**Kick-off: hospital delivery robot**

Operating departments lose nursing time fetching sterile packs and costly consumables from the store. We will build a self-driving robot with a locked cabinet that makes these trips among staff and patients. Plan for 200 a year.

**Load.** 30 kg in all, on three levels of 10 kg. Each level takes a box 200 wide, 500 deep and 130 mm high.

**Building**
- Width at most 550 mm and height at most 1.5 m, with everything that sticks out.
- It must turn round inside a 1.0 m circle, so that it can leave a lift forwards.
- Empty mass at most 90 kg.
- Loaded, it crosses square sills of 12.7 mm and ramps of 1:12, some with a sharp foot.
- It travels at 1.2 m/s for 7 hours on a charge.
- The existing dock touches the rear with two electrodes 10 mm wide, one above the other, 125 and 151 mm above the floor, at 25.6 V and 10 A. Docking may be 25 mm off to either side.

**Safety**
- It stops short of people and of stair heads, also on a wet floor. Drive stop functions follow IEC 61800-5-2.
- Empty, it keeps its wheels down under a level side push of 100 N, 1.0 m above the floor.
- One nurse can free and push a dead robot.

**Access and cleaning**
- The cabinet opens only to authorised staff, stays locked without power, and can then be opened by key.
- Inside and outside are wiped with disinfectant every day.

**Our shop.** We are a small robot builder working mainly in sheet metal. Hardened production moulds are out at this volume, and our deburring barrel takes nothing longer than 300 mm.

**Design reasoning**

**Where the wheels go**

The turning circle and the sill settle the base, so I start there. I aim for 70 kg empty, but the pieces add up to about 79 kg. I therefore size for 79: 775 N empty and 1,069 N with 30 kg aboard.

Two driven wheels at the rear with casters in front would be the simplest base. With the axle 250 mm behind the middle, though, the front corner sweeps a radius of about 650 mm, a 1.3 m circle. With the axle at mid-length, a base 430 x 750 mm with 85 mm corners and a 12 mm contact edge sweeps 415 mm, so it turns in 830 mm. That needs casters at both ends.

Six wheels on a rigid plate fail at the first sill. With the front casters 12.7 mm up, the plate lifts the drive wheels about 7 mm off the floor. Sprung drive wheels stay down, but their springs press no harder when the cabinet is full. Set for 380 N on the two tyres, they grip with 380 x 0.6 = 228 N. At the sill the front casters carry at least 255 N, nearer 280 with their wheels trailing, and a 37.5 mm radius against a 12.7 mm step needs 1.13 times that: 290 to 315 N.

So on each side the drive wheel and the front caster share a rocker, pivoted 90 mm ahead of the axle. The rear casters are rigid. The tyres then carry about half of any weight: 380 N empty, 530 N loaded. At the sill they carry 560 to 575 N and pass 335 to 345 N. No spring is needed, so none lets the body heel. The rocker has 5 degrees of droop and 6 of bump between polyurethane buffers; the sill uses 4.5.

**Drive and rocker**

I buy 6.5 inch hub servos, rated 8 N·m each and 15 at peak. On a radius of 82.5 mm the pair gives 2 x 15 / 0.0825 = 364 N at peak, against 315 N with an even load and about 360 N with all 30 kg in the front half. A 1:12 ramp takes 1,069 x 0.083 = 89 N, against 194 N rated. 1.2 m/s is 139 rpm. A geared motor beside each wheel would take the width that the battery needs.

The hub's 16 mm shaft overhangs its clamp by 27 mm. With 265 N on the tyre, the hollow, flatted section sees about 22 MPa. A milled 6061 carrier holds the shaft and the rocker's pivot in one piece, so the two stay parallel. A 10 mm steel arm screwed under it reaches forward to the caster. Each pivot carries about 420 N on two polymer bushes, 16 x 20 mm, which is 0.65 MPa.

**A tall cabinet on a narrow base**

The battery is the heaviest bought part, so it lies between the wheels, 20 mm off the floor. It is lithium iron phosphate, 25.6 V and 30 Ah: 768 Wh / 85 W = 9 hours when new, which leaves something for ageing. The casters stand 296 mm apart, as wide as they can swivel inside the skirt.

The chassis is 4 mm steel, laser cut, with folded bridges front and rear, and ribs beside the battery's opening. Columns carry an aluminium deck for the power electronics, and risers carry a welded frame of square tube, mostly 25 mm. The skin carries none of the load.

The cabinet is a welded liner of 1 mm stainless steel behind a 2 mm jamb. It is 252 mm wide and 595 high inside. Two lift-out shelves make three levels, and their end lips hook over the runners, so a stop cannot throw them out. Painted steel would bear the load as well, but daily disinfectant finds every scratch.

**Door**

Hinges on the outside are simple, but their knuckles are awkward to wipe. I use two gooseneck arms on pins hidden in the door's surround. The skin is bevelled behind its edge, so it swings past the surround with 1.9 mm to spare. A slotted link stops the door at 110 degrees.

The latch must hold the gasket shut. About 17,000 mm² of foam at 3 kPa gives 51 N. Slightly over half reaches the latch side, and with the ejector that makes about 33 N. I estimate 17 N to draw the bolt, against 30 N from the bought latch. A spring throws the bolt, so it stays locked without power. The key swings the cam away from the bolt. Day to day, staff identify themselves at a card reader in the door or a fingerprint reader in the head.

**Skins without hardened moulds**

The double curves rule out folded sheet, and the brief rules out hardened production moulds. The shells are 3 mm ABS, thermoformed, then trimmed and opened on a router. That asks for leaning walls, round rims and no undercuts. The rear panel is flat 3 mm aluminium, because staff push the robot by it.

Brackets and plates are laser cut and folded. The battery tray has its ears at the sides, which keeps it 286 mm long and inside the barrel. The chassis plate and rear panel are to be chamfered instead; how the shelves, jamb and other long sheets are deburred must still be settled.

**Stopping**

A laser scanner looks out of the gap between base and tower, 164 mm above the floor. At full speed its field must be 2.1 m, of which 1.98 lies ahead of the contact edge; the model still has 1.7 m. A ramp of 1 m/s² after 0.2 s of delay takes 0.24 + 0.72 = 0.96 m. A safety relay watches the ramp and cuts the torque at standstill, which is safe stop 1. Braking harder every time would shorten this stop but could lift the rear casters.

Two range sensors in the neck watch for stairs 890 mm ahead of the front casters. With all 30 kg in the rear half of the cabinet, the tyres carry about 458 N. On a wet floor an emergency stop then has 458 x 0.3 = 137 N to slow 109 kg, and takes about 810 mm. Down a wet 1:12 ramp only 137 - 89 = 48 N are left, and it takes about 1.9 m, which sets the scanner's field.

The motors' brakes are applied by springs. For a dead robot, a keyed switch connects their coils to a small buffer battery, and they lift only while a button on the rear panel is held.

**Leads, assembly and service**

Each motor lead leaves through its hollow shaft. Most sensor leads in the base rise through grommets in the deck to the electronics tray behind the cabinet, where lacing bars take their weight. The door's lead turns at the upper hinge's axis.

The chassis, rockers and deck go together first, then skirt and base cover. The cabinet is screwed into its frame on a bench. It seats on the floor rails, and shims take up the gaps at its other fixings, so welding errors do not bend it. Door, head, tower and tray follow, then casters, motors, battery and scanner from below. The side shells, top cover and rear panel close it.

Casters, scanner and battery change from below with no shell off. A motor also drops out downward, but its plug is reached behind a side shell.

**Check against the brief**

- Load: shelves and floor are each sized for 100 N, which bends the 1 mm sheet to (100 x 252 / 8) / (580 / 6) = 33 MPa, against a yield of 205. The tightest height is 151 mm, at the top level; the tightest width is 241 mm, beside the lock; the shelves are 580 mm deep. Met.
- Width 485 mm with the key in, height 1,325 mm with antennas, turning circle 830 mm: met.
- Mass: about 79 kg by sum, to be weighed.
- Speed: 160 W at 8 N·m is 191 rpm, against 139 needed: met. Seven hours: met on paper, to be tested with an aged battery.
- Sill: with an even load thrust suffices, and so does grip while the front casters climb, with little to spare. With all of it in front, thrust has only 1% in hand, so the motors must be sized again with the longer base. The skirt passes 14 - 12.7 = 1.3 mm above the sill. From standstill the drive wheels themselves need a friction of 0.63 at the edge, more than the 0.6 I count on, so they must meet it rolling. After a stop against the edge, the drive program must therefore back the robot off and take a run. To be tested.
- Ramp: thrust suffices, but a sharp 1:12 foot is missed. When the drive wheels reach it, the floor under the nose has risen nearly 30 mm and the skirt stands only 27 mm up, so it scrapes by nearly 3 mm. It clears 1:15 by only about 0.5 mm. I kept the skirt low to cover the wheels, but before release its nose must rise by more than those 3 mm; how much more depends on the longer base below. The end of the chassis plate, only 3 mm above the skirt's floor, must make way.
- Side push: with the casters trailing inward, the wheels' support lies on average 150 mm off centre, so 775 x 0.15 / 1.0 = 116 N. Met on paper; a tilt test follows.
- Dock: bars 70 mm wide at 125 and 151 mm cover the 10 + 2 x 25 = 60 mm that the electrodes may touch: met. But eight cells need about 29 V to fill. I must ask the buyer whether 25.6 V is only nominal; if not, a step-up charger is needed.
- People, stairs, the drive standard and brake release: to be tested. A slanting stair edge isn't covered: beyond about 50 degrees an outer caster arrives before the robot stops, so the beams must be spread. At a sill, pushing a dead robot fails: even empty it takes over 200 N, while about 80 N at the release button lifts the rear casters. It needs a wedge, still to be designed.
- Locking and key: met by the latch's action. Cleaning: to be tested, above all behind the spot-welded shelf runners.

One weak spot remains, and I count it as missed. In an emergency stop the rear casters can lift if all 30 kg lies in the front half, or 10 kg at the front of the top shelf. With the brakes on, a push of about 73 N from behind at the top cover does the same to the empty robot. The body then nods about 3 degrees onto the skirt's nose and falls back, perhaps onto the foot of whoever pushed. Before release the base must therefore be longer, with the rocker pivots further forward; the turning circle has 1,000 - 830 = 170 mm to spare. How far they must go to keep the rear casters down in both cases, and what grip that leaves at the sill and for a stop in the wet, has to be worked out; the scanner's field and the aim of the stair sensors must follow. The loading instructions say "heavy items low and to the back", with the longer base too. None of the changes that I ask for before release, here or in the check above, is in the model yet: it still has the short base, the low skirt nose and the rocker pivots where I first put them.

design.py (build123d, millimetres) builds the pieces and their assembly, and ends with product, the parts list, where each made piece names the folder of its shop programs. Its other words: bodies: what moves as one, the first standing still; joins: how the copies of a body hold; joints: a tree, each at 0 in the pose drawn; after: joints that move first; holds_by: the pair that keeps a setting, or hand, or load; flexible: thin and springy; stops: copies that meet at the end of a range; loops: pins that close a linkage; rolls: how it runs on the floor; cables: drawn only; order: each copy with the way it comes from, and how far; show: about six seconds of the product at work; along: threaded on before the wire is fixed; carries: the load of its use; yearly: how many are made in a year; spec: the ratings, loads, sizes and flows of such a product; drives: what moves each axis; tools: tool points with their payload. Part 1 of 4:

FILE: design.py
"""Hospital delivery robot: a locked cabinet on a differential-drive base. It faces -y; the drive axle lies over the origin."""
import functools
import math
from bisect import bisect
from itertools import accumulate

from build123d import *


# ---------------------------------------------------------------- the skin
WALL = 3  # formed ABS
TOOL_PAST, RIM_R = 5, 6
GLUE, FORM_PLAY = 0.1, 0.1  # bond line, and what a formed wall may stand proud
TRIM_R = 3.5  # routed inside corners
BASE_HALF, BASE_END, BASE_R, BASE_BOW = 215, 375, 85, 3000
SKIRT_LOW, SKIRT_TOP, SKIRT_TAPER, SKIRT_EDGE = 14, 96, 4, 10
COVER_LOW, COVER_TOP = 96.5, 263
TOWER_BACK, TOWER_FACE, TOWER_LOW, TOWER_RISE = -97, -335, 211, 3  # the underside rises by 3 degrees
BODY_HALF, BODY_BACK, BODY_R, BODY_LOW, BODY_TOP = 208, 366, 60, 264, 1010
SIDE_HALF, SIDE_LAP = BODY_HALF - 1, 10  # the side shells run on under the tower's edge
LID_LOW, LID_TOP, LID_TRAY = 1011, 1080, 1068
HEAD_BOW, HEAD_SLOPE, HEAD_BACK_Y = 1800, 48, -72
DOOR_HALF, DOOR_LOW, DOOR_TOP, DOOR_R, DOOR_BOW, DOOR_GAP, DOOR_FACE = 156, 303, 974, 36, 1500, 2.5, -363
DOOR_BEVEL = 2  # at 45 degrees behind the door's edge, which swings past the surround
tower_floor = lambda y: TOWER_LOW + (TOWER_BACK - y) * math.tan(math.radians(TOWER_RISE))

# Rows of a shell: level along its pull, half width, low end, high end, corner radius at the low and at the high end.
SKIRT_ROWS = [(-SKIRT_TOP, BASE_HALF, -BASE_END, BASE_END, BASE_R, BASE_R),
              (-SKIRT_LOW - SKIRT_EDGE, BASE_HALF - SKIRT_TAPER, SKIRT_TAPER - BASE_END, BASE_END - SKIRT_TAPER, BASE_R - SKIRT_TAPER, BASE_R - SKIRT_TAPER)]
COVER_ROWS = [(COVER_LOW, BASE_HALF, -BASE_END, BASE_END, BASE_R, BASE_R), (COVER_TOP, SIDE_HALF, -BODY_BACK, BODY_BACK, BASE_R - 9, BODY_R + 1)]
NOSE_LINE, NOSE_BLENDS, NOSE_EDGE = [(-400, 120), (-208, 142.5), (-187, 205), (0, 205)], (55, 19), 16  # the nose's top, seen from the side
COVER_STEP, COVER_STEP_R, COVER_EDGE = (-100, -91), 14, 8
WAIST_LINE, WAIST_BLEND = [(218, 122), (210.5, 140), (204.5, 270)], 12  # the cover's side steps in over a shoulder, seen from the front
GRIP_Y, GRIP_Z, GRIP_L, GRIP_DEEP, GRIP_R = 117, 249, 90, 7, 3  # finger recess under each side shell
TOWER_ROWS = [(-y, half, tower_floor(y) + lift, top, low_r, top_r) for y, half, lift, top, low_r, top_r in (
    (TOWER_BACK, 211, 0, 1202, 12, 56), (-160, 209, 0, 1200, 18, 56), (-184, 208.2, 0, 1193, 22, 53), (-205, 207.5, 0, 1175, 26, 48),
    (-260, 205.5, 0, 1114, 40, 44), (-305, 203, 0, 1064, 50, 46), (-322, 201, 0, 1045, 54, 50), (-328, 199.8, 0.6, 1037, 55, 52),
    (-332, 197.3, 2.8, 1029.5, 55, 53), (-334.3, 193.6, 6.3, 1021.5, 54, 53), (TOWER_FACE, 190, 10, 1016, 53, 52))]
HEAD_BACK_ROWS = [(TOWER_BACK + 0.5, 211, 1000, 1202, 30, 56), (HEAD_BACK_Y - 18, 210.7, 1000.3, 1201.7, 30, 55.7)]
LID_ROWS = [(LID_LOW, BODY_HALF, -200, BODY_BACK, BODY_R, BODY_R), (LID_TOP - 28, BODY_HALF - 2.5, -197.5, BODY_BACK - 2.5, BODY_R - 2.5, BODY_R - 2.5)]
SURROUND_ROWS = [(FORM_PLAY - TOWER_FACE, 195, 226, 1015, 58, 57), (345, 193, 229, 1012, 57, 56), (354, 186, 240, 1005, 53, 52), (360.5, 174, 264, 993, 47, 46), (362.5, 165, 288, 983, 43, 43)]
SURROUND_DISH = [(361, 150, 309, 968, 30, 30), (364, 178, 281, 996, 58, 58)]  # it falls a little toward the door
DOOR_ROWS = [(358, 226, 233, 1044, 106, 106), (361.8, 180, 279, 998, 60, 60), (-DOOR_FACE, DOOR_HALF, DOOR_LOW, DOOR_TOP, DOOR_R, DOOR_R), (365, 110, 365, 912, 36, 36), (366, 55, 450, 827, 30, 30)]

SCANNER_Y, SCANNER_D, SCANNER_FOOT, SCAN_Z, SCANNER_TOP, MOUND_BLEND = -266, 50, 36, 164, 178, 30
MOUND_ROWS = [(114, 160, -98, 98, 95, 95), (130, 108, -70, 70, 67, 67), (141, 62, -49, 49, 46, 46), (148, 35, -34, 34, 32, 32)]
HOOD_ROWS = [(0, 118, -62, 62, 58, 58), (14, 90, -53, 53, 49, 49), (31, 54, -42, 42, 39, 39), (39, 31, -30, 30, 28, 28)]
NOSE_SCREWS, NOSE_SEAT = [(x, -300) for x in (-138, 138)], 127
NECK_EYES, NECK_PLUGS, NECK_Z, NECK_EYE_D, PLUG_D = (-80, 80), (-188, 188), 181, 10, 5
HOOD_WAY = SCANNER_D + 6  # the hood is open underneath: the scanner's head clears it by 5 all round, however high the tower hangs
BUMPER_Z, BUMPER_H, BUMPER_T, BUMPER_ENDS = 45, 20, 12, (-235, 285)
SONAR_Z, SONAR_D, SONAR_PITCH, SONAR_SIDE_Y = 74, 16, 23, (-170, 195)
STRIP_Y, STRIP_Z, STRIP_L, STRIP_H = 175, 176, 210, 14
SAW_D, SAW_X, SAW_RUN = 63, 218.5, STRIP_L - 56.5
KEY_Y, KEY_Z, KEY_NOSE, KEY_L, RELEASE_Z = -110, 153, 18, 30, 178
SCREEN_Y, SCREEN_Z, SCREEN_W, SCREEN_H = -249, 1116, 243, 139
FINGER_AT, FINGER_W, FINGER_SINK, BUTTON_AT, BUTTON_SINK = (165, -50), 22, 6, (163, 56), 3
CAMERA_Y, CAMERA_Z, CAMERA_RECESS, CAMERA_LEAN = -326.5, 1032, (99, 15), 27
CAMERA_EYES, CAMERA_SLOT, EYE_D = (-33, 34), (-14, 20), 8
SPEAKER_Y, SPEAKER_Z, GRILLE_PITCH, GRILLE_RINGS, GRILLE_HOLE = -277.5, 713, 6, 5, 3
ANTENNA_X, ANTENNA_Z, ANTENNA_L, SMA_D, SMA_HOLE = 137, 1140, 185, 6.35, 6.5  # SMA: 1/4-36
STUB_AT, STUB_D = (141, -310), 14
RING_Z, RING_D, RING_BORE = 670, 70, 55
READER_X, READER_Z, READER_W, READER_H, READER_R, BEZEL_T = 94, 920, 78, 50, 6, 2
LOCK_X, LOCK_Z, LOCK_D = 142, 700, 19
SLOPE = Plane((0, SCREEN_Y, SCREEN_Z), x_dir=(1, 0, 0), z_dir=(0, -math.sin(math.radians(HEAD_SLOPE)), math.cos(math.radians(HEAD_SLOPE))))  # floor of the screen's recess
UNDERSIDE = Plane((0, TOWER_BACK, TOWER_LOW), x_dir=(1, 0, 0), z_dir=(0, -math.sin(math.radians(TOWER_RISE)), -math.cos(math.radians(TOWER_RISE))))  # its y runs forward
DOWN = Plane((0, 0, 0), x_dir=(1, 0, 0), z_dir=(0, 0, -1))
REARWARD = Plane((0, 0, 0), x_dir=(-1, 0, 0), z_dir=(0, 1, 0))
UP, BELOW, FRONT, REAR, LEFT, RIGHT = (0, 0, 1), (0, 0, -1), (0, -1, 0), (0, 1, 0), (-1, 0, 0), (1, 0, 0)
BASE = (Align.CENTER, Align.CENTER, Align.MIN)
HANGING = (Align.CENTER, Align.CENTER, Align.MAX)
both = lambda x, y: [(i * x, j * y) for j in (-1, 1) for i in (-1, 1)]
pairs = lambda x, ys: [(i * x, y) for y in ys for i in (-1, 1)]

# ---------------------------------------------------------------- screws and holes
PITCH = {3: 0.5, 4: 0.7, 5: 0.8, 6: 1, 8: 1.25}
CLEAR = {3: 3.4, 4: 4.5, 5: 5.5, 6: 6.6, 8: 9}
HEADS = {"ISO7380": {3: (5.7, 1.65), 4: (7.6, 2.2), 5: (9.5, 2.75), 6: (10.5, 3.3), 8: (14, 4.4)},
         "ISO4762": {4: (7, 4), 5: (8.5, 5), 6: (10, 6), 8: (13, 8)}, "TAPPING": {4.2: (8, 3.5)}}
CAPTIVE = {4: (12, 1), 6: (18, 1.6)}  # large washers, ISO 7093, captive on button head screws
DOWEL_D, DOWEL_L, DOWEL_SEAT, DOWEL_WAY, DRILL_POINT = 4, 12, 10, 4.2, 0.3
STANDOFF_D, STANDOFF_L, BOARD_T = 4.2, 10, 1.6
CLINCH = {3: (4.2, 6.3, 1.5), 4: (5.4, 7.9, 2), 6: (8.7, 11, 4)}  # self-clinching nuts: hole, body, height
CLINCH_SHANK = 0.9
RIVET_HOLE, RIVET_HEAD, RIVET_L, RIVET_GRIP = 6.1, 7.5, 11, 4  # countersunk rivet nut M4
PANEL_PLAY = 0.2  # round a threaded neck
EDGE_BREAK = 0.3  # chamfer on both faces' cut edges of the rear panel and the chassis plate

# ---------------------------------------------------------------- chassis and drives
SKIRT_PAD, SKIRT_PAD_D = 3, 12  # the skirt hangs on dimples, so that every screw head lies above its floor, which clears a 12.7 threshold
CHASSIS_LOW, CHASSIS_T, CHASSIS_HALF, CHASSIS_END, CHASSIS_R = SKIRT_LOW + SKIRT_PAD + WALL, 4, 196, 355, 68
CHASSIS_TOP = CHASSIS_LOW + CHASSIS_T
TOOLING_HOLES = both(66, 200)  # the plate is screwed down by them while its edges are chamfered; the skirt covers them
DECK_LOW, DECK_T, DECK_HALF, DECK_FRONT, DECK_BACK, DECK_EAR = 196, 4, 165, -154, 288, 196
DECK_TOP = DECK_LOW + DECK_T
WHEEL_D, WHEEL_W, WHEEL_X, RIM_D, WHEEL_WELL = 165, 45, 175, 140, 86  # 6.5 inch hub servo; it drops out through its well
AXLE_Z, AXLE_D, AXLE_FLATS, AXLE_END = WHEEL_D / 2, 16, 14, 112
# On each side the drive wheel and the front caster share a rocker; the rear casters are rigid. The tyres bear half of any weight: 380 N empty, 530 N loaded.
# Loaded, the front casters take 290 N to climb a square sill of 12.7; the tyres then pass 345 N, and the motors give 364.
ROCKER_X, ROCKER_Y, ROCKER_Z = 127, -90, 135
DROOP, BUMP = 5, 6  # degrees; the foot or the crest of a 1:12 ramp takes 3.7 of them, the sill 4.5
PIVOT_D, PIVOT_PLAY, PIVOT_FLOAT, PIVOT_SEAT, PIVOT_THREAD = 16, 0.05, 0.4, 12, 17
COLUMN_THREAD, RISER_SEAT, SPIGOT_L, LEAD_IN = 18, 14, 3, 0.5
PIVOT_SPIGOT, RISER_SPIGOT = PIVOT_SEAT - 0.03, RISER_SEAT - 0.3
CARRIER_W, CARRIER_BOSS, CARRIER_STEP, CARRIER_TAIL, CARRIER_LOW, CARRIER_R = 42, 16, -24, 54, 76, (3, 9)  # outer and inner corners
CUSHION_Y, CUSHION_D, CUSHION_H, CUSHION_STUD = 35, 20, 40, 6  # the carrier's tail swings between two buffers
CUSHIONS = pairs(ROCKER_X, (CUSHION_Y,))
TAIL_TOP = round(ROCKER_Z + (DECK_LOW - CUSHION_H - ROCKER_Z) * math.cos(math.radians(BUMP)) - (CUSHION_Y + CUSHION_D / 2 - ROCKER_Y) * math.sin(math.radians(BUMP)), 1)
AXLE_SLOT = (AXLE_D + 0.1, AXLE_Z + AXLE_FLATS / 2 - CARRIER_LOW)
CAP_T, CAP_L, CAP_SCREWS, CAP_THREAD = 10, 40, both(12, 13), 12
BUSH_D, BUSH_L, BUSH_FLANGE = 20, 20, (26, 2)
PIVOT_L = CARRIER_W + 2 * BUSH_FLANGE[1] + PIVOT_FLOAT
CHEEK_Y, CHEEK_T, CHEEK_EAR, CHEEK_SCREW_Y, CHEEK_DOWEL_Y, CHEEK_THREAD = (-116, -92), 12, 14, -109, -98, 14
CHEEK_X = [i * ROCKER_X + j * (PIVOT_L + CHEEK_T) / 2 for i in (-1, 1) for j in (-1, 1)]
CHEEK_SCREWS, CHEEK_DOWELS, PIVOT_SPIGOT_L = [(x, CHEEK_SCREW_Y) for x in CHEEK_X], [(x, CHEEK_DOWEL_Y) for x in CHEEK_X], CHEEK_T - 1
ARM_T, ARM_END, ARM_NECK, ARM_PAD, ARM_SCREWS = 10, -34, (129, -122, -152), 32, pairs(12, (-43, -72))  # its neck passes the column
CASTER_X, CASTER_Y, CASTER_D, CASTER_W, CASTER_TRAIL, CASTER_H, CASTER_HOLES, CASTER_WELL = 148, 250, 75, 24, 20, 100, both(23, 23), 63  # as far out as they can swivel in the skirt
CASTER_SWAY = 12  # a front caster swings back so far as it drops
BRIDGE_HALF, BRIDGE_SPAN, BRIDGE_TOP, ARM_WAY = 185, 144, CASTER_H + CHASSIS_T, (96, -40)
BRIDGE_SCREWS, BRIDGE_WINDOW, SCANNER_PLATE = [(-36, -36), (36, -36), (0, 32)], (27, -43, 20), (44, -46, 40)  # from the middle of a bridge
SCANNER_LOW, SCANNER_PLATE_T = CASTER_H, 4  # the scanner stands on a plate under the front bridge, and comes out downward with it
FLOOR_SENSORS, FLOOR_SENSOR_L, FLOOR_EYE = both(CASTER_X, 338), 35, 16  # they look down through the skirt, 108 beyond the leading casters
DROP_TILT, DROP_LENS, DROP_UNIT, DROP_HOLDER = 11, (6.5, 14), (20, 14, 20), (28, 16)  # from the eyes in the neck, two beams meet the floor 890 ahead of the front casters
SCANNER_SCREWS = [(-20, -20), (20, 20)]
SKIRT_SCREWS = [*both(182, 135), *pairs(70, (-338, 338))]
BATTERY_EARS, BATTERY_EAR_Y = (198, 44), 72  # a pair of the tray's ears, from tip to tip and wide
BATTERY, BATTERY_PLUG, BATTERY_SCREWS, BATTERY_PAD, TIN_T = (140, 280, 160), (52, 50), both(90, BATTERY_EAR_Y), (50, 220, 25), 2
BAY, RIB_H = (BATTERY[0] / 2 + 6, BATTERY[1] / 2 + 6), 35  # the battery goes in from below, with the robot on a stand
RIB_L = 2 * CASTER_Y - BRIDGE_SPAN - CHASSIS_T
BATTERY_LOW = CHASSIS_LOW
BATTERY_TOP = BATTERY_LOW + BATTERY[2]
PLUG_SIZE, PLUG_SOCKET, PLUG_WAY = (16, 35, 40), 9, 50  # SB50 plug: it stands above the deck, and follows the battery down through its grommet
MOTOR_LEAD_X, DECK_WAYS, BUMPER_LEAD_X = 89, [*pairs(110, (-132, 190)), (118, -62)], 85
GROMMET_D, GROMMETS = 30, [*pairs(MOTOR_LEAD_X, (0,)), *DECK_WAYS]
CONTACT_Z, CONTACT_PITCH, CONTACT_BAR, CONTACT_SCREW_X = 138, 26, (70, 10, 10), 25  # two stacked bars, for the dock's electrodes
BLOCK_Y, BLOCK_SIZE, BLOCK_R, BLOCK_POCKET, BLOCK_SCREW_X, BLOCK_SINK = 353, (112, 80, 19), 2, 7, 48, 7
CONTACT_NOTCH = (BLOCK_SIZE[0] / 2 + 1.5, CONTACT_Z + BLOCK_SIZE[1] / 2 + 1.5)
CONTACT_THREAD, COUNTERBORE_D, BRACKET_T = 6.5, 8, 3
TERMINAL_WAY, TERMINAL_T, BARREL_X, BARREL_D, BARREL_L = (34, 10), 0.8, 11, 6, 12
BAR_Y, BAR_Z = BLOCK_Y + BLOCK_SIZE[2] - BLOCK_POCKET, [CONTACT_Z + j * CONTACT_PITCH / 2 for j in (-1, 1)]

# ---------------------------------------------------------------- frame and cabinet
TUBE, TUBE_WALL, TUBE_R, FRAME_X, FRAME_FRONT, FRAME_BACK, RAIL_LOW = 25, 3, 0.5, 142.5, SPEAKER_Y, 266.5, 240
CROSS_TUBE = (20, 2)  # the door check runs under the front cross rail
COLUMN_D, COLUMN_Y = 20, 135
ROOF_LOW, ROOF_T, ROOF_FRONT, ROOF_BACK, ROOF_HALF = 986, 4, -326, 290, 198
ROOF_TOP = ROOF_LOW + ROOF_T
UPRIGHT_LOW, UPRIGHT_L = RAIL_LOW + TUBE, ROOF_LOW - RAIL_LOW - 2 * TUBE
JAMB_Y, JAMB_T, JAMB_HALF, JAMB_LOW = TOWER_FACE + WALL, 2, 190, 282
TOWER_WINDOW, TOWER_NOTCH, COVER_WINDOW = (188, 290, 982), (160, -152), (166, -152, 334)
LINER_HALF, LINER_LOW, LINER_TOP, LINER_BACK, LINER_T = 127, 340, 937, 273, 1
LINER_SCREWS = pairs(85, (FRAME_FRONT, FRAME_BACK))
# The cabinet seats on the floor rails alone. Its tongue and stays stand off the frame by a shim, picked from 1 to 5 thick; all ten screws float 2 each way, and the frame is drilled after welding.
SHIM, SHIM_T, FLOAT_D = 16, 3, 8
MOUTH_HALF, MOUTH_LOW, MOUTH_TOP, MOUTH_R, MOUTH_BUMP = 124, 345, 932, 12, (117, 48)  # the bump keeps the lock outside the gasket
SHELF_Z, SHELF_HALF, SHELF_FRONT, SHELF_BACK, SHELF_LIP, RUNNER = (540, 780), 122, -322, 258, 12, 20
RUNNER_L = SHELF_BACK - SHELF_FRONT - 7  # it lies between the end lips of its shelf
JAMB_SCREWS, HEAD_SCREWS, TONGUE_LOW = pairs(45, (-314,)), pairs(30, (-155, -100)), ROOF_TOP + SHIM_T
SHELL_BLOCK, SHELL_BLOCK_HOLE, SHELL_BLOCK_SINK, SHELL_BLOCK_Y, TOWER_BLOCK_Y = (28, 20, 16), 17, 5, (-60, 105, 270), -122
SHELL_SCREW_X = SIDE_HALF - WALL - GLUE - SHELL_BLOCK_HOLE
LOWER_BLOCK_TOP = COVER_TOP + 0.5 + SHELL_BLOCK[2]
SIDE_RIB = (35, 6, ROOF_LOW - 8.5 - LOWER_BLOCK_TOP)  # from block to block; a side gives 0.5 for 10 N
STOP_AT = (0, 60)  # on the top cover behind the head: in reach from the front, the sides and the rear, and free at the dock
LID_SCREWS, LID_NOTCH = pairs(120, (0, 260)) + pairs(56, STOP_AT[1:]), 170  # the last two take a blow on the stop button
SURROUND_SCREWS, SURROUND_BLOCK, PILOT = pairs(177, (345, 560, 930)), (18, 24), (3.3, 15)
SPEAKER_SCREWS, SPEAKER_D, SPEAKER_L = (-20, 20), 66, 40
SIDE_WRAP = 85  # degrees of the rear corner that a side shell takes

# ---------------------------------------------------------------- door
PIVOT, HINGE_Z, DOOR_SWING = (-180, -340), (420, 860), 110
NECK_R, NECK_W, NECK_T, NECK_LEG, KNUCKLE_R, NECK_FOOT, NECK_SCREWS = 37.5, 8, 8, 80, 7, (60, 12), (-116, -30, 52)
HINGE_BUSH, PIN_D, PIN_L = (8, 12, 1), 6, 12
# Five disc springs under each pin's head, 4 high when free and 3 as fitted, press with 120 N. Their friction, 0.4 N m, holds the door open on a 1:12 ramp, which takes 0.3.
DISC_D, DISC_BORE, DISC_T, DISCS, DISC_PRESS = 12.5, 6.2, 0.35, 5, 0.2
HINGE_BLOCK, HINGE_BLOCK_H, HINGE_SCREWS = [(-7, 8), (-7, -5), (-3.5, -8), (11, -8), (11, 8)], 42, [(3, -23), (3, -35)]
PIN_THREAD, HINGE_THREAD = 11, 10
STAY, STAY_L = (30, 60, 6), 36  # stock angle that ties each hinge to the upright
NECK_LEAD_Z, DOOR_LEAD_Z, DOOR_LEAD_HOLE = HINGE_Z[1] + 12, HINGE_Z[1] + 45, 12
DOOR_LEAD_AT = (PIVOT[0], DOOR_LEAD_Z - 1)
HINGE_SEAT = -NECK_T / 2 - HINGE_BUSH[2]
STAY_X, STAY_Y, STAY_Z = -FRAME_X - TUBE / 2 - SHIM_T, JAMB_Y + JAMB_T, [h + HINGE_SEAT + (HINGE_SCREWS[0][1] + HINGE_SCREWS[1][1]) / 2 for h in HINGE_Z]
STAY_SCREWS = (-10, 10)
STAY_HOLES = [*((CLEAR[4], (STAY_X - PIVOT[0] - x, STAY[2], HINGE_Z[0] + HINGE_SEAT + z - STAY_Z[0]), FRONT) for x, z in HINGE_SCREWS),
              *((FLOAT_D, (STAY[2], FRAME_FRONT - STAY_Y, z), LEFT) for z in STAY_SCREWS)]
PAN_Y, PAN_T, PAN_HALF, PAN_LOW, PAN_TOP, PAN_LIP, PAN_TAB = -336, 1.5, 144, 324, 953, 153, (154, 676, 772)
PAN_IN = PAN_Y - PAN_T
# Skinned polyether foam, 25 kg/m3, 3 kPa at 40% (ISO 3386), squeezed to 4: with the ejector it puts 33 N on the latch, whose bolt then takes 17 N to draw.
GASKET_T, GASKET_W = 6, 10
# The door check: a slotted link on top of the door runs on a bush behind the jamb. It takes 195 N when a hand pushes the open door with 60 N,
# and bears 200 N up or down in the middle of its open span.
CHECK_X, CHECK_DOOR_Y, CHECK_FRAME_Y, CHECK_W, CHECK_T, CHECK_PLAY = 20, -347, -315, 22, 6, 0.2
CHECK_BUSH, CHECK_WASHER, CHECK_WINDOW = (4, 8, 8, 12, 2), (16, 8.4, 1.6), (-26, 35)
CHECK_LOW = PAN_TOP + CHECK_WASHER[2] + CHECK_PLAY / 2
CHECK_REACH = (Vector(*PIVOT) + (Vector(CHECK_X, CHECK_DOOR_Y) - Vector(*PIVOT)).rotate(Axis.Z, -DOOR_SWING) - Vector(CHECK_X, CHECK_FRAME_Y)).length
LUG, LUG_SCREWS, LUG_THREAD = (40, 25, 12), (-12, 12), 10
LUG_Y, LUG_Z = JAMB_Y + JAMB_T, PAN_TOP - LUG[2] / 2
LOCK_THREAD, LOCK_FLATS, LOCK_NECK, CAM_Y, CAM_T, CAM_L, CAM_W, CAM_SQUARE = 16, 14, 17, -317, 4, 32, 16, 7
LATCH_AT, LATCH_SIZE, LATCH_SCREWS, BOLT, BOLT_TRAVEL = (145, 636), (28, 56, 26), [(8, -16), (8, 16)], (12, 12, 48), 10
BOLT_RAMP = 30  # degrees to the cam's way, which meets it 4 above its guide: it slides up to a friction of 0.5
LATCH_BITE, DOOR_SWITCH_AT = 5, (145, 756)  # the bolt lets go with 5 to spare
READER_T, READER_SCREWS = 8, pairs(20, (-10,))
RING_BOARD_D, RING_SCREWS = 84, [(20 * math.cos(math.radians(a)), 20 * math.sin(math.radians(a))) for a in (90, 210, 330)]
HATCH_D, HATCH_SCREWS = 116, both(36, 36)

# ---------------------------------------------------------------- electrics
TRAY_Y, TRAY_T, TRAY_HALF, TRAY_LOW, TRAY_TOP, TRAY_ROWS = FRAME_BACK + TUBE / 2, 4, 155, 345, 950, (370, 650, 920)
TRAY_SCREWS, PANEL_SCREWS = pairs(FRAME_X, TRAY_ROWS), pairs(124, TRAY_ROWS)
LACING_X, LACING_Z, LACING_SPACER = 95, TRAY_ROWS[::2], 40
TRAY_FACE, PANEL_Y, PANEL_HALF = TRAY_Y + TRAY_T, BODY_BACK - WALL, 151.5
FAN_T, GUARD_T, FILTER_T, SMALL_WASHER = 25, 1.6, 3, (9, 4.3, 0.8)
RELEASE_AT, BREAKER_AT, SOCKET_AT, DOCK_EYE_AT, FAN_Z, FAN_SCREWS, VENT_Z = (0, 955), (-60, 295), (60, 295), (0, 295), 440, both(35.75, 35.75), 860
WELL_D, WELL_DEEP, WELL_DRAFT, WELL_R = 90, 20, 25, 7  # upturned in the tray, it lifts the stop button above a spill
SCREEN_UNIT, SCREEN_FRONT, SCREEN_GASKET_T, VESA = (270, 162, 24), -WALL - 2, 3, both(37.5, 37.5)  # VESA 75
HEAD_BRACKET_W, HEAD_LEG_Y, HEAD_TIP, HEAD_BACK_SCREWS = 110, -262, 48, pairs(35, (1125,))
HEAD_RIB_X, HEAD_RIB_Y, HEAD_RIB_W = 48, (-254, -85), 16
CAMERA_UNIT, CAMERA_HOLES, LENS_D, LENS_L = (90, 18, 16), pairs(22.5, (0,)), 5, 13
LENSES = [(x, 0) for x in (*CAMERA_EYES, *(CAMERA_SLOT[0] + i * (CAMERA_SLOT[1] - EYE_D) / 2 for i in (-1, 1)))]
CRADLE, CRADLE_SCREWS, CRADLE_PLAY = (57, -8, 5), pairs(51.5, (-1.5,)), 0.2
CAMERA_SEAT = Plane(Location((0, CAMERA_Y, CAMERA_Z), (90 - CAMERA_LEAN, 0, 0)))  # floor of its recess
CAMERA_TILT = 15  # the lenses stand in the shell's eyes and see 87 x 58 degrees: the floor from 1.07 m ahead
CAMERA = Plane(Location((0, CAMERA_Y - 0.5, CAMERA_Z - 0.8), (90 + CAMERA_TILT, 0, 0))).offset(-LENS_L - CAMERA_UNIT[2])  # its back
# Bought boxes with foot flanges: middle on the deck (x, y) or on the tray (x, z), size, screws.
DRIVER = ((0, -75), (130, 97, 32), both(71, 30))
CONTACTOR = ((75, 235), (44, 48, 58), pairs(28, (0,)))
CONVERTER = ((-45, 235), (74, 74, 32), pairs(43, (0,)))
BUFFER = ((-35, 48), (70, 56, 32), pairs(41, (0,)))
RESISTOR = ((105, 110), (16, 50, 16), pairs(14, (0,)))
DECK_UNITS = (DRIVER, CONTACTOR, CONVERTER, BUFFER, RESISTOR)
COMPUTER = ((0, 790), (170, 140, 52), both(91, 45))
RELAY = ((75, 590), (45, 100, 68), pairs(28.5, (0,)))
FOOT_T = 3
POWER_BOARD = ((0, 135), (140, 90), both(65, 40))
CONTROL_BOARD = ((-55, 590), (130, 100), both(60, 45))
# Middles of the plugs, on their boards.
POWER_PLUGS = {"battery": (42, -30), "drive": (-42, -30), "dock": (50, 34), "socket": (28, 34), "gauge": (61, -22), "key": (-54, 6), "converter": (-46, 34)}
CONTROL_PLUGS = {name: (16 * (k - 3), v) for v, row in ((-38, ("fan", "sonar right", "strip right", "gauge", "supply", "strip left", "sonar left")),
                                                      (38, ("relay", None, "latch", "door switch", "computer", None, "door"))) for k, name in enumerate(row) if name}
RING_PLUG, DRIVE_FUSE = (0, 0), (-12, -30)


# ---------------------------------------------------------------- flowing shells
def outline(level, half, low, high, low_r, high_r, bows=(None, None)):
    """A rounded oblong at z = level; each end is bowed to its radius in bows, or straight."""
    edges, sides = [], []
    for way, end, r, bow in ((-1, low, low_r, bows[0]), (1, high, high_r, bows[1])):
        lean = math.asin((half - r) / (bow - r)) if bow else 0
        centre = end - way * (r + ((bow - r) * (1 - math.cos(lean)) if bow else 0))
        on = lambda side, a: Vector(side * way * (half - r + r * math.sin(a)), centre + way * r * math.cos(a), level)
        middle = (lean + math.pi / 2) / 2
        edges.append([Edge.make_three_point_arc(on(1, math.pi / 2), on(1, middle), on(1, lean)),
                      Edge.make_three_point_arc(on(1, lean), (0, end, level), on(-1, lean)) if bow else Edge.make_line(on(1, 0), on(-1, 0)),
                      Edge.make_three_point_arc(on(-1, lean), on(-1, middle), on(-1, math.pi / 2))])
        sides.append((on(1, math.pi / 2), on(-1, math.pi / 2)))
    return Wire([*edges[0], Edge.make_line(sides[0][1], sides[1][0]), *edges[1], Edge.make_line(sides[1][1], sides[0][0])])


def with_edge(rows, r):
    """The rows, closed by an edge of radius r."""
    level, half, low, high, low_r, high_r = rows[-1]
    turns = [(r * math.sin(a), r * (1 - math.cos(a))) for a in (math.radians(d) for d in (15, 30, 45, 60, 75, 88))]
    return rows + [(level + up * r / turns[-1][0], half - d, low + d, high - d, low_r - d, high_r - d) for up, d in turns]


def between(xs, ys, x):
    k = min(max(bisect(xs, x) - 1, 0), len(xs) - 2)
    return ys[k] + (ys[k + 1] - ys[k]) * (x - xs[k]) / (xs[k + 1] - xs[k])


def flowing(rows, each=12):
    """Many rows, on curves that pass through the given ones and never overshoot them."""
    steps = [math.hypot(b[0] - a[0], max(abs(v - u) for u, v in zip(a[1:4], b[1:4]))) for a, b in zip(rows, rows[1:])]
    rates = [[(v - u) / h for u, v in zip(a, b)] for a, b, h in zip(rows, rows[1:], steps)]
    blend = lambda p, q, g, h: 3 * (g + h) / ((g + 2 * h) / p + (2 * g + h) / q) if p * q > 0 else 0
    slopes = [rates[0], *([blend(p, q, g, h) for p, q in zip(a, b)] for a, b, g, h in zip(rates, rates[1:], steps, steps[1:])), rates[-1]]
    return [tuple((1 + 2 * t) * (1 - t) ** 2 * a + t * (1 - t) ** 2 * h * p + t * t * (3 - 2 * t) * b + t * t * (t - 1) * h * q for a, b, p, q in zip(rows[k], rows[k + 1], slopes[k], slopes[k + 1]))
            for k, h in enumerate(steps) for t in (i / each for i in range(each))] + [rows[-1]]


def inward(rows, wall):
    """The rows of the face that lies one wall inside."""
    corner = math.sqrt(2) - 1
    reaches = [(half, -low, high, (half - low) / math.sqrt(2) - corner * low_r, (half + high) / math.sqrt(2) - corner * high_r) for _, half, low, high, low_r, high_r in rows]
    levels, lines = [r[0] for r in rows], []
    for line in zip(*reaches):
        ends = [(max(k - 1, 0), min(k + 1, len(rows) - 1)) for k in range(len(rows))]
        leans = [math.atan2(line[a] - line[b], levels[b] - levels[a]) for a, b in ends]
        moved = [(z - wall * math.sin(a), s - wall * math.cos(a)) for z, s, a in zip(levels, line, leans)]
        lines.append(list(zip(*(p for k, p in enumerate(moved) if all(p[0] < q[0] for q in moved[k + 1:])))))
    top = levels[-1] - wall
    out = []
    for z in [levels[0], *(z for z in max(lines, key=lambda l: l[1][0] - l[1][-1])[0] if levels[0] + 0.1 < z < top - 0.005), top]:
        half, low, high, low_c, high_c = (between(*line, z) for line in lines)
        out.append((z, half, -low, high, ((half + low) / math.sqrt(2) - low_c) / corner, ((half + high) / math.sqrt(2) - high_c) / corner))
    return out


def skin(rows, wall=0, bows=(None, None), at=Plane.XY, count=24):
    """A smooth solid through the rows, along the z of at. With wall: the room inside it, which runs on past the rim as the forming tool does."""
    rows = flowing(rows)
    if wall:
        run_on = [tuple(a + (a - b) * d / (rows[1][0] - rows[0][0]) for a, b in zip(rows[0], rows[1])) for d in (TOOL_PAST, TOOL_PAST / 2)]
        rows = inward(run_on + rows, wall)
    moves = [(b[0] - a[0], max(abs(v - u) for u, v in zip(a[1:4], b[1:4]))) for a, b in zip(rows, rows[1:])]
    leans = [math.atan2(*m) for m in moves]
    run = [0, *accumulate(math.hypot(*m) + 30 * abs(a - b) for m, a, b in zip(moves, leans, leans[:1] + leans))]
    rim = (0.1, 0.25, 0.5) if count > 10 else ()  # close sections keep the ends true
    picked = [[between(run, column, run[-1] * k / (count - 1)) for column in zip(*rows)] for k in (0, *rim, *range(1, count - 1), *(count - 1 - r for r in rim[:0:-1]), count - 1)]
    return Solid.make_loft([at * outline(*row, [b and b - wall for b in bows]) for row in picked])


def drafted(rows, wall, bows):
    """A solid with straight, leaning sides between two rows. With wall: the room inside it."""
    at = lambda z: [between([r[0] for r in rows], column, z) for column in zip(*rows)]
    ends = [at(rows[0][0] - TOOL_PAST), at(rows[1][0] - wall)] if wall else rows
    return Solid.make_loft([outline(z, half - wall, low + wall, high - wall, low_r - wall, high_r - wall, [b and b - wall for b in bows]) for z, half, low, high, low_r, high_r in ends], ruled=True)


def dent(at, w, h, r, depth, flare, wall=0):
    """What a recess takes away: its floor lies on at, its sides open by flare a millimetre of depth. With wall: the same, seen from inside."""
    grow = wall * math.tan(math.atan2(1, flare) / 2)
    with BuildPart() as taken:
        for level, more in ((-wall, grow), (depth - wall, grow + depth * flare)):
            with BuildSketch(at.offset(level)):
                if w == h == 2 * r:
                    Circle(r + more)
                else:
                    RectangleRounded(w + 2 * more, h + 2 * more, r + more)
        loft(ruled=True)
    return taken.part


def sink(body, wall, *hollows):
    """The body with recesses, their rims rounded."""
    for hollow in hollows:
        cut, skins = body - hollow, (hollow.shell(), body.shell())
        body = cut.fillet(RIM_R - wall, [e for e in cut.edges() if all(s.distance_to(e @ 0.5) < 0.001 for s in skins)])
    return body


def on_slope(x, y, z=0):
    return SLOPE.shift_origin(SLOPE.from_local_coords((x, y, 0))).offset(z)


def skirt_body(wall=0):
    return sink(skin(with_edge(SKIRT_ROWS, SKIRT_EDGE), wall, (BASE_BOW, BASE_BOW), DOWN), wall,
                *(dent(seat, SKIRT_PAD_D, SKIRT_PAD_D, SKIRT_PAD_D / 2, 2 * SKIRT_PAD, 1, wall) for seat in skirt_seats()))


def skirt_seats():
    return [DOWN.shift_origin((x, y, 0)).offset(-SKIRT_LOW - SKIRT_PAD) for x, y in SKIRT_SCREWS]


def waist(side, wall):
    """What the shoulder takes off one side of the base cover."""
    with BuildPart() as taken:
        with BuildSketch(Plane.XZ) as section:
            corners = [(side * x, z) for x, z in (*WAIST_LINE, (WAIST_LINE[0][0], WAIST_LINE[-1][1]))]
            Polygon(*corners[::-side], align=None)
            fillet(section.vertices().sort_by_distance(corners[1])[0], WAIST_BLEND)
            if wall:
                offset(amount=wall, kind=Kind.INTERSECTION)
        extrude(amount=BASE_END, both=True)
    return taken.part


def grip(side, wall):
    taken = dent(Plane((side * (SIDE_HALF + GRIP_DEEP), GRIP_Y, GRIP_Z)), 4 * GRIP_DEEP, GRIP_L, 12, 20, 0.3, wall)
    return taken.fillet(GRIP_R + wall, taken.faces().sort_by(Axis.Z)[0].edges())


@functools.cache
def cover_body(wall=0):
    with BuildPart() as body:
        add(drafted(COVER_ROWS, wall, (BASE_BOW, BASE_BOW)))
        with BuildSketch(Plane.YZ) as side:
            Polygon(*NOSE_LINE, (0, 0), (NOSE_LINE[0][0], 0), align=None)
            for corner, r in zip(NOSE_LINE[1:], NOSE_BLENDS):
                fillet(side.vertices().sort_by_distance(corner)[0], r)
            if wall:
                offset(amount=-wall, kind=Kind.INTERSECTION)
        extrude(amount=BASE_END, both=True, mode=Mode.INTERSECT)
        fillet([e for e in body.edges() if min((e @ 0).Z, (e @ 1).Z) > COVER_LOW + 1 and (abs((e @ 0.5).X) > BODY_HALF - 10 or (e @ 0.5).Y < NOSE_SCREWS[0][1])], NOSE_EDGE - wall)
        rear = drafted([(z, half, step, back, COVER_STEP_R, r) for (z, half, _, back, _, r), step in zip(COVER_ROWS, COVER_STEP)], wall, (None, BASE_BOW))
        add(rear.fillet(COVER_EDGE - wall, rear.faces().sort_by(Axis.Z)[-1].edges()))
        mound = skin(MOUND_ROWS, wall, at=Plane((0, SCANNER_Y, 0)), count=10)
        add(mound)
        fillet([e for e in body.edges() if max((e @ 0).Z, (e @ 1).Z) < MOUND_ROWS[-1][0] - wall - 0.6 and mound.shell().distance_to(e @ 0.5) < 0.001], MOUND_BLEND + wall)
    dimples = [dent(Plane((x, y, NOSE_SEAT)), 9, 9, 4.5, 8, 0.8, wall) for x, y in NOSE_SCREWS]
    return sink(body.part, wall, *dimples, *(hollow(i, wall) for hollow in (waist, grip) for i in (-1, 1)))


@functools.cache
def tower_body(wall=0):
    return sink(skin(TOWER_ROWS, wall, (None, HEAD_BOW), Plane.XZ, 36), wall,
                dent(SLOPE, SCREEN_W + 14, SCREEN_H + 14, 6, 12, 1.4, wall),
                dent(on_slope(FINGER_AT[0], FINGER_AT[1] + 8, -FINGER_SINK), FINGER_W + 3, 46, 3, 15, 1.2, wall),
                dent(on_slope(*BUTTON_AT, -BUTTON_SINK), 20, 20, 10, 12, 1.2, wall),
                dent(CAMERA_SEAT, *CAMERA_RECESS, 7, 12, 0.75, wall))


def head_back_body(wall=0):
    return skin(with_edge(HEAD_BACK_ROWS, HEAD_BACK_Y - HEAD_BACK_ROWS[-1][0]), wall, (None, HEAD_BOW), REARWARD, 20)


def lid_body(wall=0):
    return sink(skin(with_edge(LID_ROWS, LID_TOP - LID_ROWS[-1][0]), wall, count=20), wall, dent(Plane((0, 135, LID_TRAY)), 300, 340, 24, 14, 1.3, wall))


@functools.cache
def surround_body(wall=0):
    dish = Solid.make_loft([Plane.XZ.offset(-wall) * outline(*row, (DOOR_BOW, DOOR_BOW)) for row in SURROUND_DISH], ruled=True)
    return skin(SURROUND_ROWS, wall, (DOOR_BOW, DOOR_BOW), Plane.XZ, 18) - dish


def door_body(wall=0):
    """The door's pillow, which runs on past its trimmed edge."""
    return skin(DOOR_ROWS, 0, (DOOR_BOW, DOOR_BOW), Plane.XZ.offset(-wall), count=14)


def hood_body(wall=0):
    return skin(HOOD_ROWS, wall, count=12)


def row_at(rows, level):
    columns = list(zip(*flowing(rows)))
    return [between(columns[0], column, level) for column in columns]


def on_cover_side(y, z):
    """The place on the right side of the base cover, with z along its normal."""
    xs, zs = zip(*WAIST_LINE[1:])
    return Plane((between(zs, xs, z), y, z), x_dir=REAR, z_dir=(zs[1] - zs[0], 0, xs[0] - xs[1]))


def on_neck(x):
    ys, zs = zip(*NOSE_LINE[1:3])
    return Plane((x, between(zs, ys, NECK_Z), NECK_Z), x_dir=RIGHT, z_dir=(0, zs[0] - zs[1], ys[1] - ys[0]))


def drop_beam(x):
    """From the middle of an eye in the neck, with z along the beam."""
    return Plane(Location(on_neck(x).offset(-WALL / 2).origin, (90 + DROP_TILT, 0, 0)))


def sonar_planes():
    _, half, _, end, _, _ = row_at(SKIRT_ROWS, -SONAR_Z)
    return [Plane((0, -end, SONAR_Z), x_dir=RIGHT, z_dir=FRONT), *(Plane((i * half, y, SONAR_Z), x_dir=REAR, z_dir=(i, 0, 0)) for i in (-1, 1) for y in SONAR_SIDE_Y),
            Plane((0, end, SONAR_Z), x_dir=RIGHT, z_dir=REAR)]


def bumper_leads():
    end = row_at(SKIRT_ROWS, -BUMPER_Z)[3] - BUMPER_LEAD_X ** 2 / 2 / BASE_BOW
    return [Plane((BUMPER_LEAD_X, j * end, BUMPER_Z), z_dir=(0, j, 0)) for j in (-1, 1)]


def grille():
    return [(0, 0)] + [(ring * GRILLE_PITCH * math.cos(k * math.pi / 3 / ring), ring * GRILLE_PITCH * math.sin(k * math.pi / 3 / ring)) for ring in range(1, GRILLE_RINGS + 1) for k in range(6 * ring)]


STUB = UNDERSIDE.shift_origin((*STUB_AT, tower_floor(STUB_AT[1])))
HOOD_Y = SCANNER_Y + HOOD_ROWS[-1][0] * math.sin(math.radians(TOWER_RISE))  # its opening lies over the scanner
HOOD = UNDERSIDE.shift_origin((0, HOOD_Y, tower_floor(HOOD_Y))).offset(GLUE)


# ---------------------------------------------------------------- openings that the router cuts
def span(x0, x1, y0, y1, r=0):
    """A rectangle from its four sides, with corners of radius r."""
    with BuildSketch() as shape:
        with Locations(((x0 + x1) / 2, (y0 + y1) / 2)):
            RectangleRounded(abs(x1 - x0), abs(y1 - y0), r) if r else Rectangle(abs(x1 - x0), abs(y1 - y0))
    return shape.sketch


def door_outline(gap=0):
    face = Face(outline(0, DOOR_HALF + gap, DOOR_LOW - gap, DOOR_TOP + gap, DOOR_R + gap, DOOR_R + gap, (DOOR_BOW + gap, DOOR_BOW + gap)))
    return face if face.normal_at().Z > 0 else -face


def scanner_way():
    """Passes the scanner on its plate."""
    half, front, back = SCANNER_PLATE
    return span(-half - 3, half + 3, front - 3 - CASTER_Y, back + 3 - CASTER_Y, 9)


def skirt_openings():
    with BuildSketch() as openings:
        Rectangle(2 * (WHEEL_X + WHEEL_W / 2 + 3.5), 2 * WHEEL_WELL)
        Rectangle(2 * (FRAME_X + COLUMN_D + 2), 2 * (COLUMN_Y + 15))
        fillet(openings.vertices(), 10)
        with Locations(pairs(CASTER_X - 1, (CASTER_SWAY / 2 - CASTER_Y,))):
            SlotCenterToCenter(CASTER_SWAY, 2 * (CASTER_WELL - 3), rotation=90)
        with Locations(pairs(CASTER_X - 4, (CASTER_Y,))):
            Circle(CASTER_WELL - 3)
        add(scanner_way())
    return openings.sketch


def cover_openings():
    """Seen from above: the openings in the top, and the slots in the sides; and the notch, seen from behind."""
    with BuildSketch() as above:
        add(span(-COVER_WINDOW[0], COVER_WINDOW[0], *COVER_WINDOW[1:], 12))
        with Locations((0, SCANNER_Y)):
            Circle(SCANNER_D / 2 + 2)
    with BuildSketch() as side:  # a slitting saw runs out at their ends
        with Locations(pairs(SAW_X, (STRIP_Y,))):
            SlotCenterToCenter(SAW_RUN, SAW_D, rotation=90)
    behind = span(-CONTACT_NOTCH[0], CONTACT_NOTCH[0], SKIRT_TOP, CONTACT_NOTCH[1])
    return above.sketch, side.sketch, behind


def tower_openings():
    """Seen from the front: in the face, in the camera's recess, in the screen's and in the fingerprint reader's; and the notch in the underside, seen from above."""
    with BuildSketch() as camera:
        with Locations((CAMERA_SLOT[0], CAMERA_Z)):
            SlotOverall(CAMERA_SLOT[1], EYE_D)
        with Locations([(x, CAMERA_Z) for x in CAMERA_EYES]):
            Circle(EYE_D / 2)
    with BuildSketch() as screen:
        with Locations((0, on_slope(0, 0, -WALL / 2).origin.Z)):
            RectangleRounded(SCREEN_W, SCREEN_H * SLOPE.y_dir.Z, TRIM_R)
    with BuildSketch() as finger:
        with Locations((FINGER_AT[0], on_slope(*FINGER_AT, -FINGER_SINK - WALL / 2).origin.Z)):
            RectangleRounded(FINGER_W, FINGER_W * SLOPE.y_dir.Z, TRIM_R)
    face = span(-TOWER_WINDOW[0], TOWER_WINDOW[0], *TOWER_WINDOW[1:], 30)
    notch = span(-TOWER_NOTCH[0], TOWER_NOTCH[0], TOWER_NOTCH[1], TOWER_BACK + 30)
    return face, camera.sketch, screen.sketch, finger.sketch, notch


def hood_opening():
    return circles(HOOD_WAY, [(0, 0)])


def head_back_opening():
    return span(-BODY_HALF, BODY_HALF, LID_LOW, LID_TOP + 1, 30)


def lid_opening():
    return span(-LID_NOTCH, LID_NOTCH, TOWER_BACK - 30, HEAD_BACK_Y - 1, 6)


def stop_opening():
    """Passes the stop button's nut and its socket spanner."""
    return circles(WELL_D / 2, [STOP_AT])


def door_openings():
    with BuildSketch() as openings:
        with Locations((0, RING_Z)):
            Circle(RING_D / 2 + GLUE)
        with Locations((READER_X, READER_Z)):
            RectangleRounded(READER_W + 2 * (BEZEL_T + 0.3), READER_H + 2 * (BEZEL_T + 0.3), READER_R + BEZEL_T + 0.3)
        with Locations((LOCK_X, LOCK_Z)):
            Circle(LOCK_D / 2 + 0.5)
    return openings.sketch


def through(planes, d, reach=8):
    """Drills through the wall at each of the planes."""
    with BuildPart() as drills:
        with Locations(planes):
            Cylinder(d / 2, 2 * reach)
    return drills.part


def prism(shape, plane, low, high):
    with BuildPart() as solid:
        with BuildSketch(plane.offset(low)):
            add(shape)
        extrude(amount=high - low)
    return solid.part


def skirt_holes():
    """Diameter and places of each size of hole."""
    return [(CLEAR[4], skirt_seats()),
            (FLOOR_EYE, [DOWN.shift_origin((x, y, 0)).offset(-SKIRT_LOW) for x, y in FLOOR_SENSORS]),
            (6, bumper_leads()),
            (SONAR_D, [p.shift_origin(p.from_local_coords((i * SONAR_PITCH / 2, 0, 0))) for p in sonar_planes() for i in (-1, 1)])]

def cover_holes():
    return [(CLEAR[4], [Plane((x, y, NOSE_SEAT)) for x, y in NOSE_SCREWS] + [Plane((x, y, COVER_TOP)) for x, y in pairs(SHELL_SCREW_X, SHELL_BLOCK_Y)]),
            (16 + PANEL_PLAY, [on_cover_side(KEY_Y, z) for z in (KEY_Z, RELEASE_Z)]), (NECK_EYE_D, [on_neck(x) for x in NECK_EYES]), (PLUG_D, [on_neck(x) for x in NECK_PLUGS])]


def tower_holes():
    return [(16 + PANEL_PLAY, [on_slope(*BUTTON_AT, -BUTTON_SINK)]), (STUB_D, [STUB])]


def head_back_holes():
    back = lambda x, z: Plane((x, HEAD_BACK_Y, z), z_dir=REAR)
    return [(CLEAR[4], [back(*p) for p in HEAD_BACK_SCREWS]), (SMA_HOLE, [back(*p) for p in pairs(ANTENNA_X, (ANTENNA_Z,))])]


def lid_holes():
    return [(CLEAR[4], [Plane((x, y, LID_TRAY)) for x, y in LID_SCREWS])]


# ---------------------------------------------------------------- formed shells
def make_skirt():
    with BuildPart() as skirt:
        add(skirt_body())
        add(skirt_body(WALL), mode=Mode.SUBTRACT)
        add(prism(skirt_openings(), Plane.XY, 0, CHASSIS_TOP), mode=Mode.SUBTRACT)
        for d, planes in skirt_holes():
            add(through(planes, d, 6), mode=Mode.SUBTRACT)
    return skirt.part


def make_base_cover():
    above, side, behind = cover_openings()
    with BuildPart() as cover:
        add(cover_body())
        add(cover_body(WALL), mode=Mode.SUBTRACT)
        add(prism(above, Plane.XY, NOSE_SEAT, COVER_TOP + 1), mode=Mode.SUBTRACT)
        add(flat(side, STRIP_H + 2 * GLUE, STRIP_Z - STRIP_H / 2 - GLUE), mode=Mode.SUBTRACT)
        add(prism(behind, REARWARD, BLOCK_Y, BASE_END), mode=Mode.SUBTRACT)
        for d, planes in cover_holes():
            add(through(planes, d, 6), mode=Mode.SUBTRACT)
    return cover.part


def make_tower_shell():
    face, camera, screen, finger, notch = tower_openings()
    with BuildPart() as tower:
        add(tower_body())
        add(tower_body(WALL), mode=Mode.SUBTRACT)
        add(prism(face, Plane.XZ, -TOWER_FACE - WALL - 1, -TOWER_FACE + 1), mode=Mode.SUBTRACT)
        add(prism(camera + screen + finger, Plane.XZ, -TOWER_BACK, -TOWER_FACE), mode=Mode.SUBTRACT)
        add(prism(notch, Plane.XY, TOWER_LOW - 5, RAIL_LOW), mode=Mode.SUBTRACT)
        add(prism(circles(GRILLE_HOLE, about((SPEAKER_Y, SPEAKER_Z), grille())), Plane.YZ, -BASE_HALF, BASE_HALF), mode=Mode.SUBTRACT)
        for d, planes in tower_holes():
            add(through(planes, d, 7), mode=Mode.SUBTRACT)
    return tower.part


def make_chin_hood():
    with BuildPart() as hood:
        add(hood_body())
        add(hood_body(WALL), mode=Mode.SUBTRACT)
        add(flat(hood_opening(), 2 * HOOD_ROWS[-1][0]), mode=Mode.SUBTRACT)
    return hood.part


def make_head_back():
    with BuildPart() as back:
        add(head_back_body())
        add(head_back_body(WALL), mode=Mode.SUBTRACT)
        split(bisect_by=Plane.XY.offset(LID_TOP - 16), keep=Keep.TOP)
        add(prism(head_back_opening(), REARWARD, TOWER_BACK - 1, HEAD_BACK_Y + 1), mode=Mode.SUBTRACT)
        for d, planes in head_back_holes():
            add(through(planes, d), mode=Mode.SUBTRACT)
    return back.part


def make_top_cover():
    with BuildPart() as lid:
        add(lid_body())
        add(lid_body(WALL), mode=Mode.SUBTRACT)
        split(bisect_by=REARWARD.offset(TOWER_BACK + 1), keep=Keep.TOP)
        add(prism(lid_opening(), Plane.XY, LID_TRAY, LID_TOP + 1), mode=Mode.SUBTRACT)
        add(prism(stop_opening(), Plane.XY, LID_LOW, LID_TOP), mode=Mode.SUBTRACT)
        for d, planes in lid_holes():
            add(through(planes, d), mode=Mode.SUBTRACT)
    return lid.part


def make_side_shell():
    """The right one; turned over, it is the left."""
    with BuildPart() as shell:
        with BuildSketch():
            add(span(0, SIDE_HALF, -BODY_BACK, BODY_BACK, BODY_R))
            add(span(0, SIDE_HALF - WALL, -BODY_BACK, BODY_BACK - WALL, BODY_R - WALL), mode=Mode.SUBTRACT)
            add(span(SIDE_HALF - BODY_R * (1 - math.cos(math.radians(SIDE_WRAP))), SIDE_HALF + 1, TOWER_BACK - SIDE_LAP, BODY_BACK + 1), mode=Mode.INTERSECT)
        extrude(amount=(BODY_TOP - BODY_LOW) / 2, both=True)
    return shell.part


def make_side_rib():
    with BuildPart() as rib:
        Box(*SIDE_RIB, align=BASE)
    return rib.part


def well_body(wall=0):
    """The stop button's well, from its rim."""
    draft, low = math.radians(WELL_DRAFT), -TOOL_PAST if wall else 0
    radius = lambda z: WELL_D / 2 - wall / math.cos(draft) - z * math.tan(draft)
    with BuildPart() as body:
        with Locations((0, 0, low)):
            Cone(radius(low), radius(WELL_DEEP - wall), WELL_DEEP - wall - low, align=BASE)
        fillet(body.edges().sort_by(Axis.Z)[-1], WELL_R - wall)
    return body.part


def make_stop_well():
    with BuildPart() as well:
        add(well_body())
        add(well_body(WALL), mode=Mode.SUBTRACT)
        Cylinder((22 + PANEL_PLAY) / 2, WELL_DEEP, align=BASE, mode=Mode.SUBTRACT)
    return well.part


def make_door_surround():
    with BuildPart() as surround:
        add(surround_body())
        add(surround_body(WALL), mode=Mode.SUBTRACT)
        add(prism(door_outline(DOOR_GAP), Plane.XZ, -TOWER_FACE, -DOOR_FACE + 5), mode=Mode.SUBTRACT)
    return surround.part


def make_door_skin():
    with BuildPart() as trimmed:
        add(prism(door_outline(), Plane.XZ, -DOOR_FACE - 2 * WALL, -DOOR_FACE + 2 * WALL))
        chamfer(trimmed.faces().sort_by(Axis.Y)[-1].edges(), WALL + DOOR_BEVEL)
    with BuildPart() as door:
        add(door_body())
        add(door_body(WALL), mode=Mode.SUBTRACT)
        add(trimmed.part, mode=Mode.INTERSECT)
        add(prism(door_openings(), Plane.XZ, -DOOR_FACE - 2 * WALL, -DOOR_FACE + 2 * WALL), mode=Mode.SUBTRACT)
    return door.part


# ---------------------------------------------------------------- features that many pieces share
def blind(place, d, thread):
    """What drill and tap take for a blind thread that starts at place and runs against its z."""
    with BuildPart() as hole:
        with Locations(place):
            Cylinder(d / 2, thread, align=HANGING)
            Cylinder((d - PITCH[d]) / 2, thread + 2 * PITCH[d], align=HANGING)
    return hole.part


def folded(points, t, r):
    """The section of a bent sheet, from the corners of its middle line; r is the inside radius."""
    with BuildSketch() as section:
        with BuildLine():
            FilletPolyline(*points, radius=r + t / 2)
        trace(line_width=t)
    return section.sketch


def circles(*groups):
    """Holes for a sketch: a diameter, its places, the next diameter, and so on."""
    with BuildSketch() as holes:
        for d, places in zip(groups[::2], groups[1::2]):
            with Locations(list(places)):
                Circle(d / 2)
    return holes.sketch


def about(middle, places):
    return [(middle[0] + x, middle[1] + y) for x, y in places]


def screws_of(*units):
    return [place for middle, _, holes in units for place in about(middle, holes)]


def turned(*steps):
    """A round solid from (diameter, from z, to z) of each of its steps."""
    with BuildPart() as solid:
        for d, low, high in steps:
            with Locations((0, 0, low)):
                Cylinder(d / 2, high - low, align=BASE)
    return solid.part


def ring(d, bore, high):
    with BuildPart() as solid:
        with BuildSketch():
            Circle(d / 2)
            Circle(bore / 2, mode=Mode.SUBTRACT)
        extrude(amount=high)
    return solid.part


def flat(shape, t, low=0):
    return prism(shape, Plane.XY, low, low + t)


# ---------------------------------------------------------------- chassis
def make_chassis_plate():
    with BuildPart() as plate:
        with BuildSketch(Plane.XY.offset(CHASSIS_LOW)) as shape:
            RectangleRounded(2 * CHASSIS_HALF, 2 * CHASSIS_END, CHASSIS_R)
            for i in (-1, 1):
                add(span(i * (WHEEL_X - WHEEL_W / 2 - 4), i * (CHASSIS_HALF + 20), -WHEEL_WELL, WHEEL_WELL, 6), mode=Mode.SUBTRACT)
                add(span(i * (ROCKER_X - CARRIER_W / 2 - 3), i * CHASSIS_HALF, -CAP_L / 2 - 4, CAP_L / 2 + 4, 6), mode=Mode.SUBTRACT)  # passes the axle and its cap
                add(span(i * (MOTOR_LEAD_X - 4), i * CHASSIS_HALF, -10, 10, 6), mode=Mode.SUBTRACT)  # and the bend of the motor's lead
                add(span(i * (CASTER_X - CASTER_WELL), 2 * i * CHASSIS_HALF, -CASTER_Y - CASTER_WELL, CASTER_WELL + CASTER_SWAY - CASTER_Y, CASTER_WELL), mode=Mode.SUBTRACT)
            with Locations(pairs(CASTER_X + CASTER_WELL, (CASTER_Y,))):
                SlotCenterToCenter(2 * CASTER_WELL, 2 * CASTER_WELL, mode=Mode.SUBTRACT)
            mouths = (WHEEL_WELL, CASTER_Y - CASTER_WELL - CASTER_SWAY, CASTER_Y - CASTER_WELL, CASTER_Y + CASTER_WELL)
            fillet([v for v in shape.vertices() if abs(v.X) > CHASSIS_HALF - 10 and min(abs(abs(v.Y) - y) for y in mouths) < 0.1], 3)
            RectangleRounded(2 * BAY[0], 2 * BAY[1], 6, mode=Mode.SUBTRACT)
            add(scanner_way(), mode=Mode.SUBTRACT)
            add(circles(CLEAR[6], CHEEK_SCREWS, DOWEL_WAY, CHEEK_DOWELS, 6, CUSHIONS, CLEAR[8], both(FRAME_X, COLUMN_Y),
                        4, BATTERY_SCREWS + SKIRT_SCREWS, 12 + PANEL_PLAY, FLOOR_SENSORS, CLEAR[5], TOOLING_HOLES), mode=Mode.SUBTRACT)
        extrude(amount=CHASSIS_T)
    return plate.part


def make_bay_rib():
    """Stiffens the chassis beside the battery's opening."""
    with BuildPart() as rib:
        Box(CHASSIS_T, RIB_L, RIB_H, align=BASE)
    return rib.part


def channel():
    """What both bridges are cut from, about its middle."""
    y, z = BRIDGE_SPAN / 2, BRIDGE_TOP - CHASSIS_T / 2
    return prism(folded([(-y, CHASSIS_TOP), (-y, z), (y, z), (y, CHASSIS_TOP)], CHASSIS_T, 5), Plane.YZ, -BRIDGE_HALF, BRIDGE_HALF)


def make_caster_bridge():
    """Carries the rear casters and the charging contacts."""
    with BuildPart() as bridge:
        add(channel())
        add(flat(circles(CLINCH[6][0], [p for i in (-1, 1) for p in about((i * CASTER_X, 0), CASTER_HOLES)], 4, BRIDGE_SCREWS), CHASSIS_T, CASTER_H), mode=Mode.SUBTRACT)
    return bridge.part
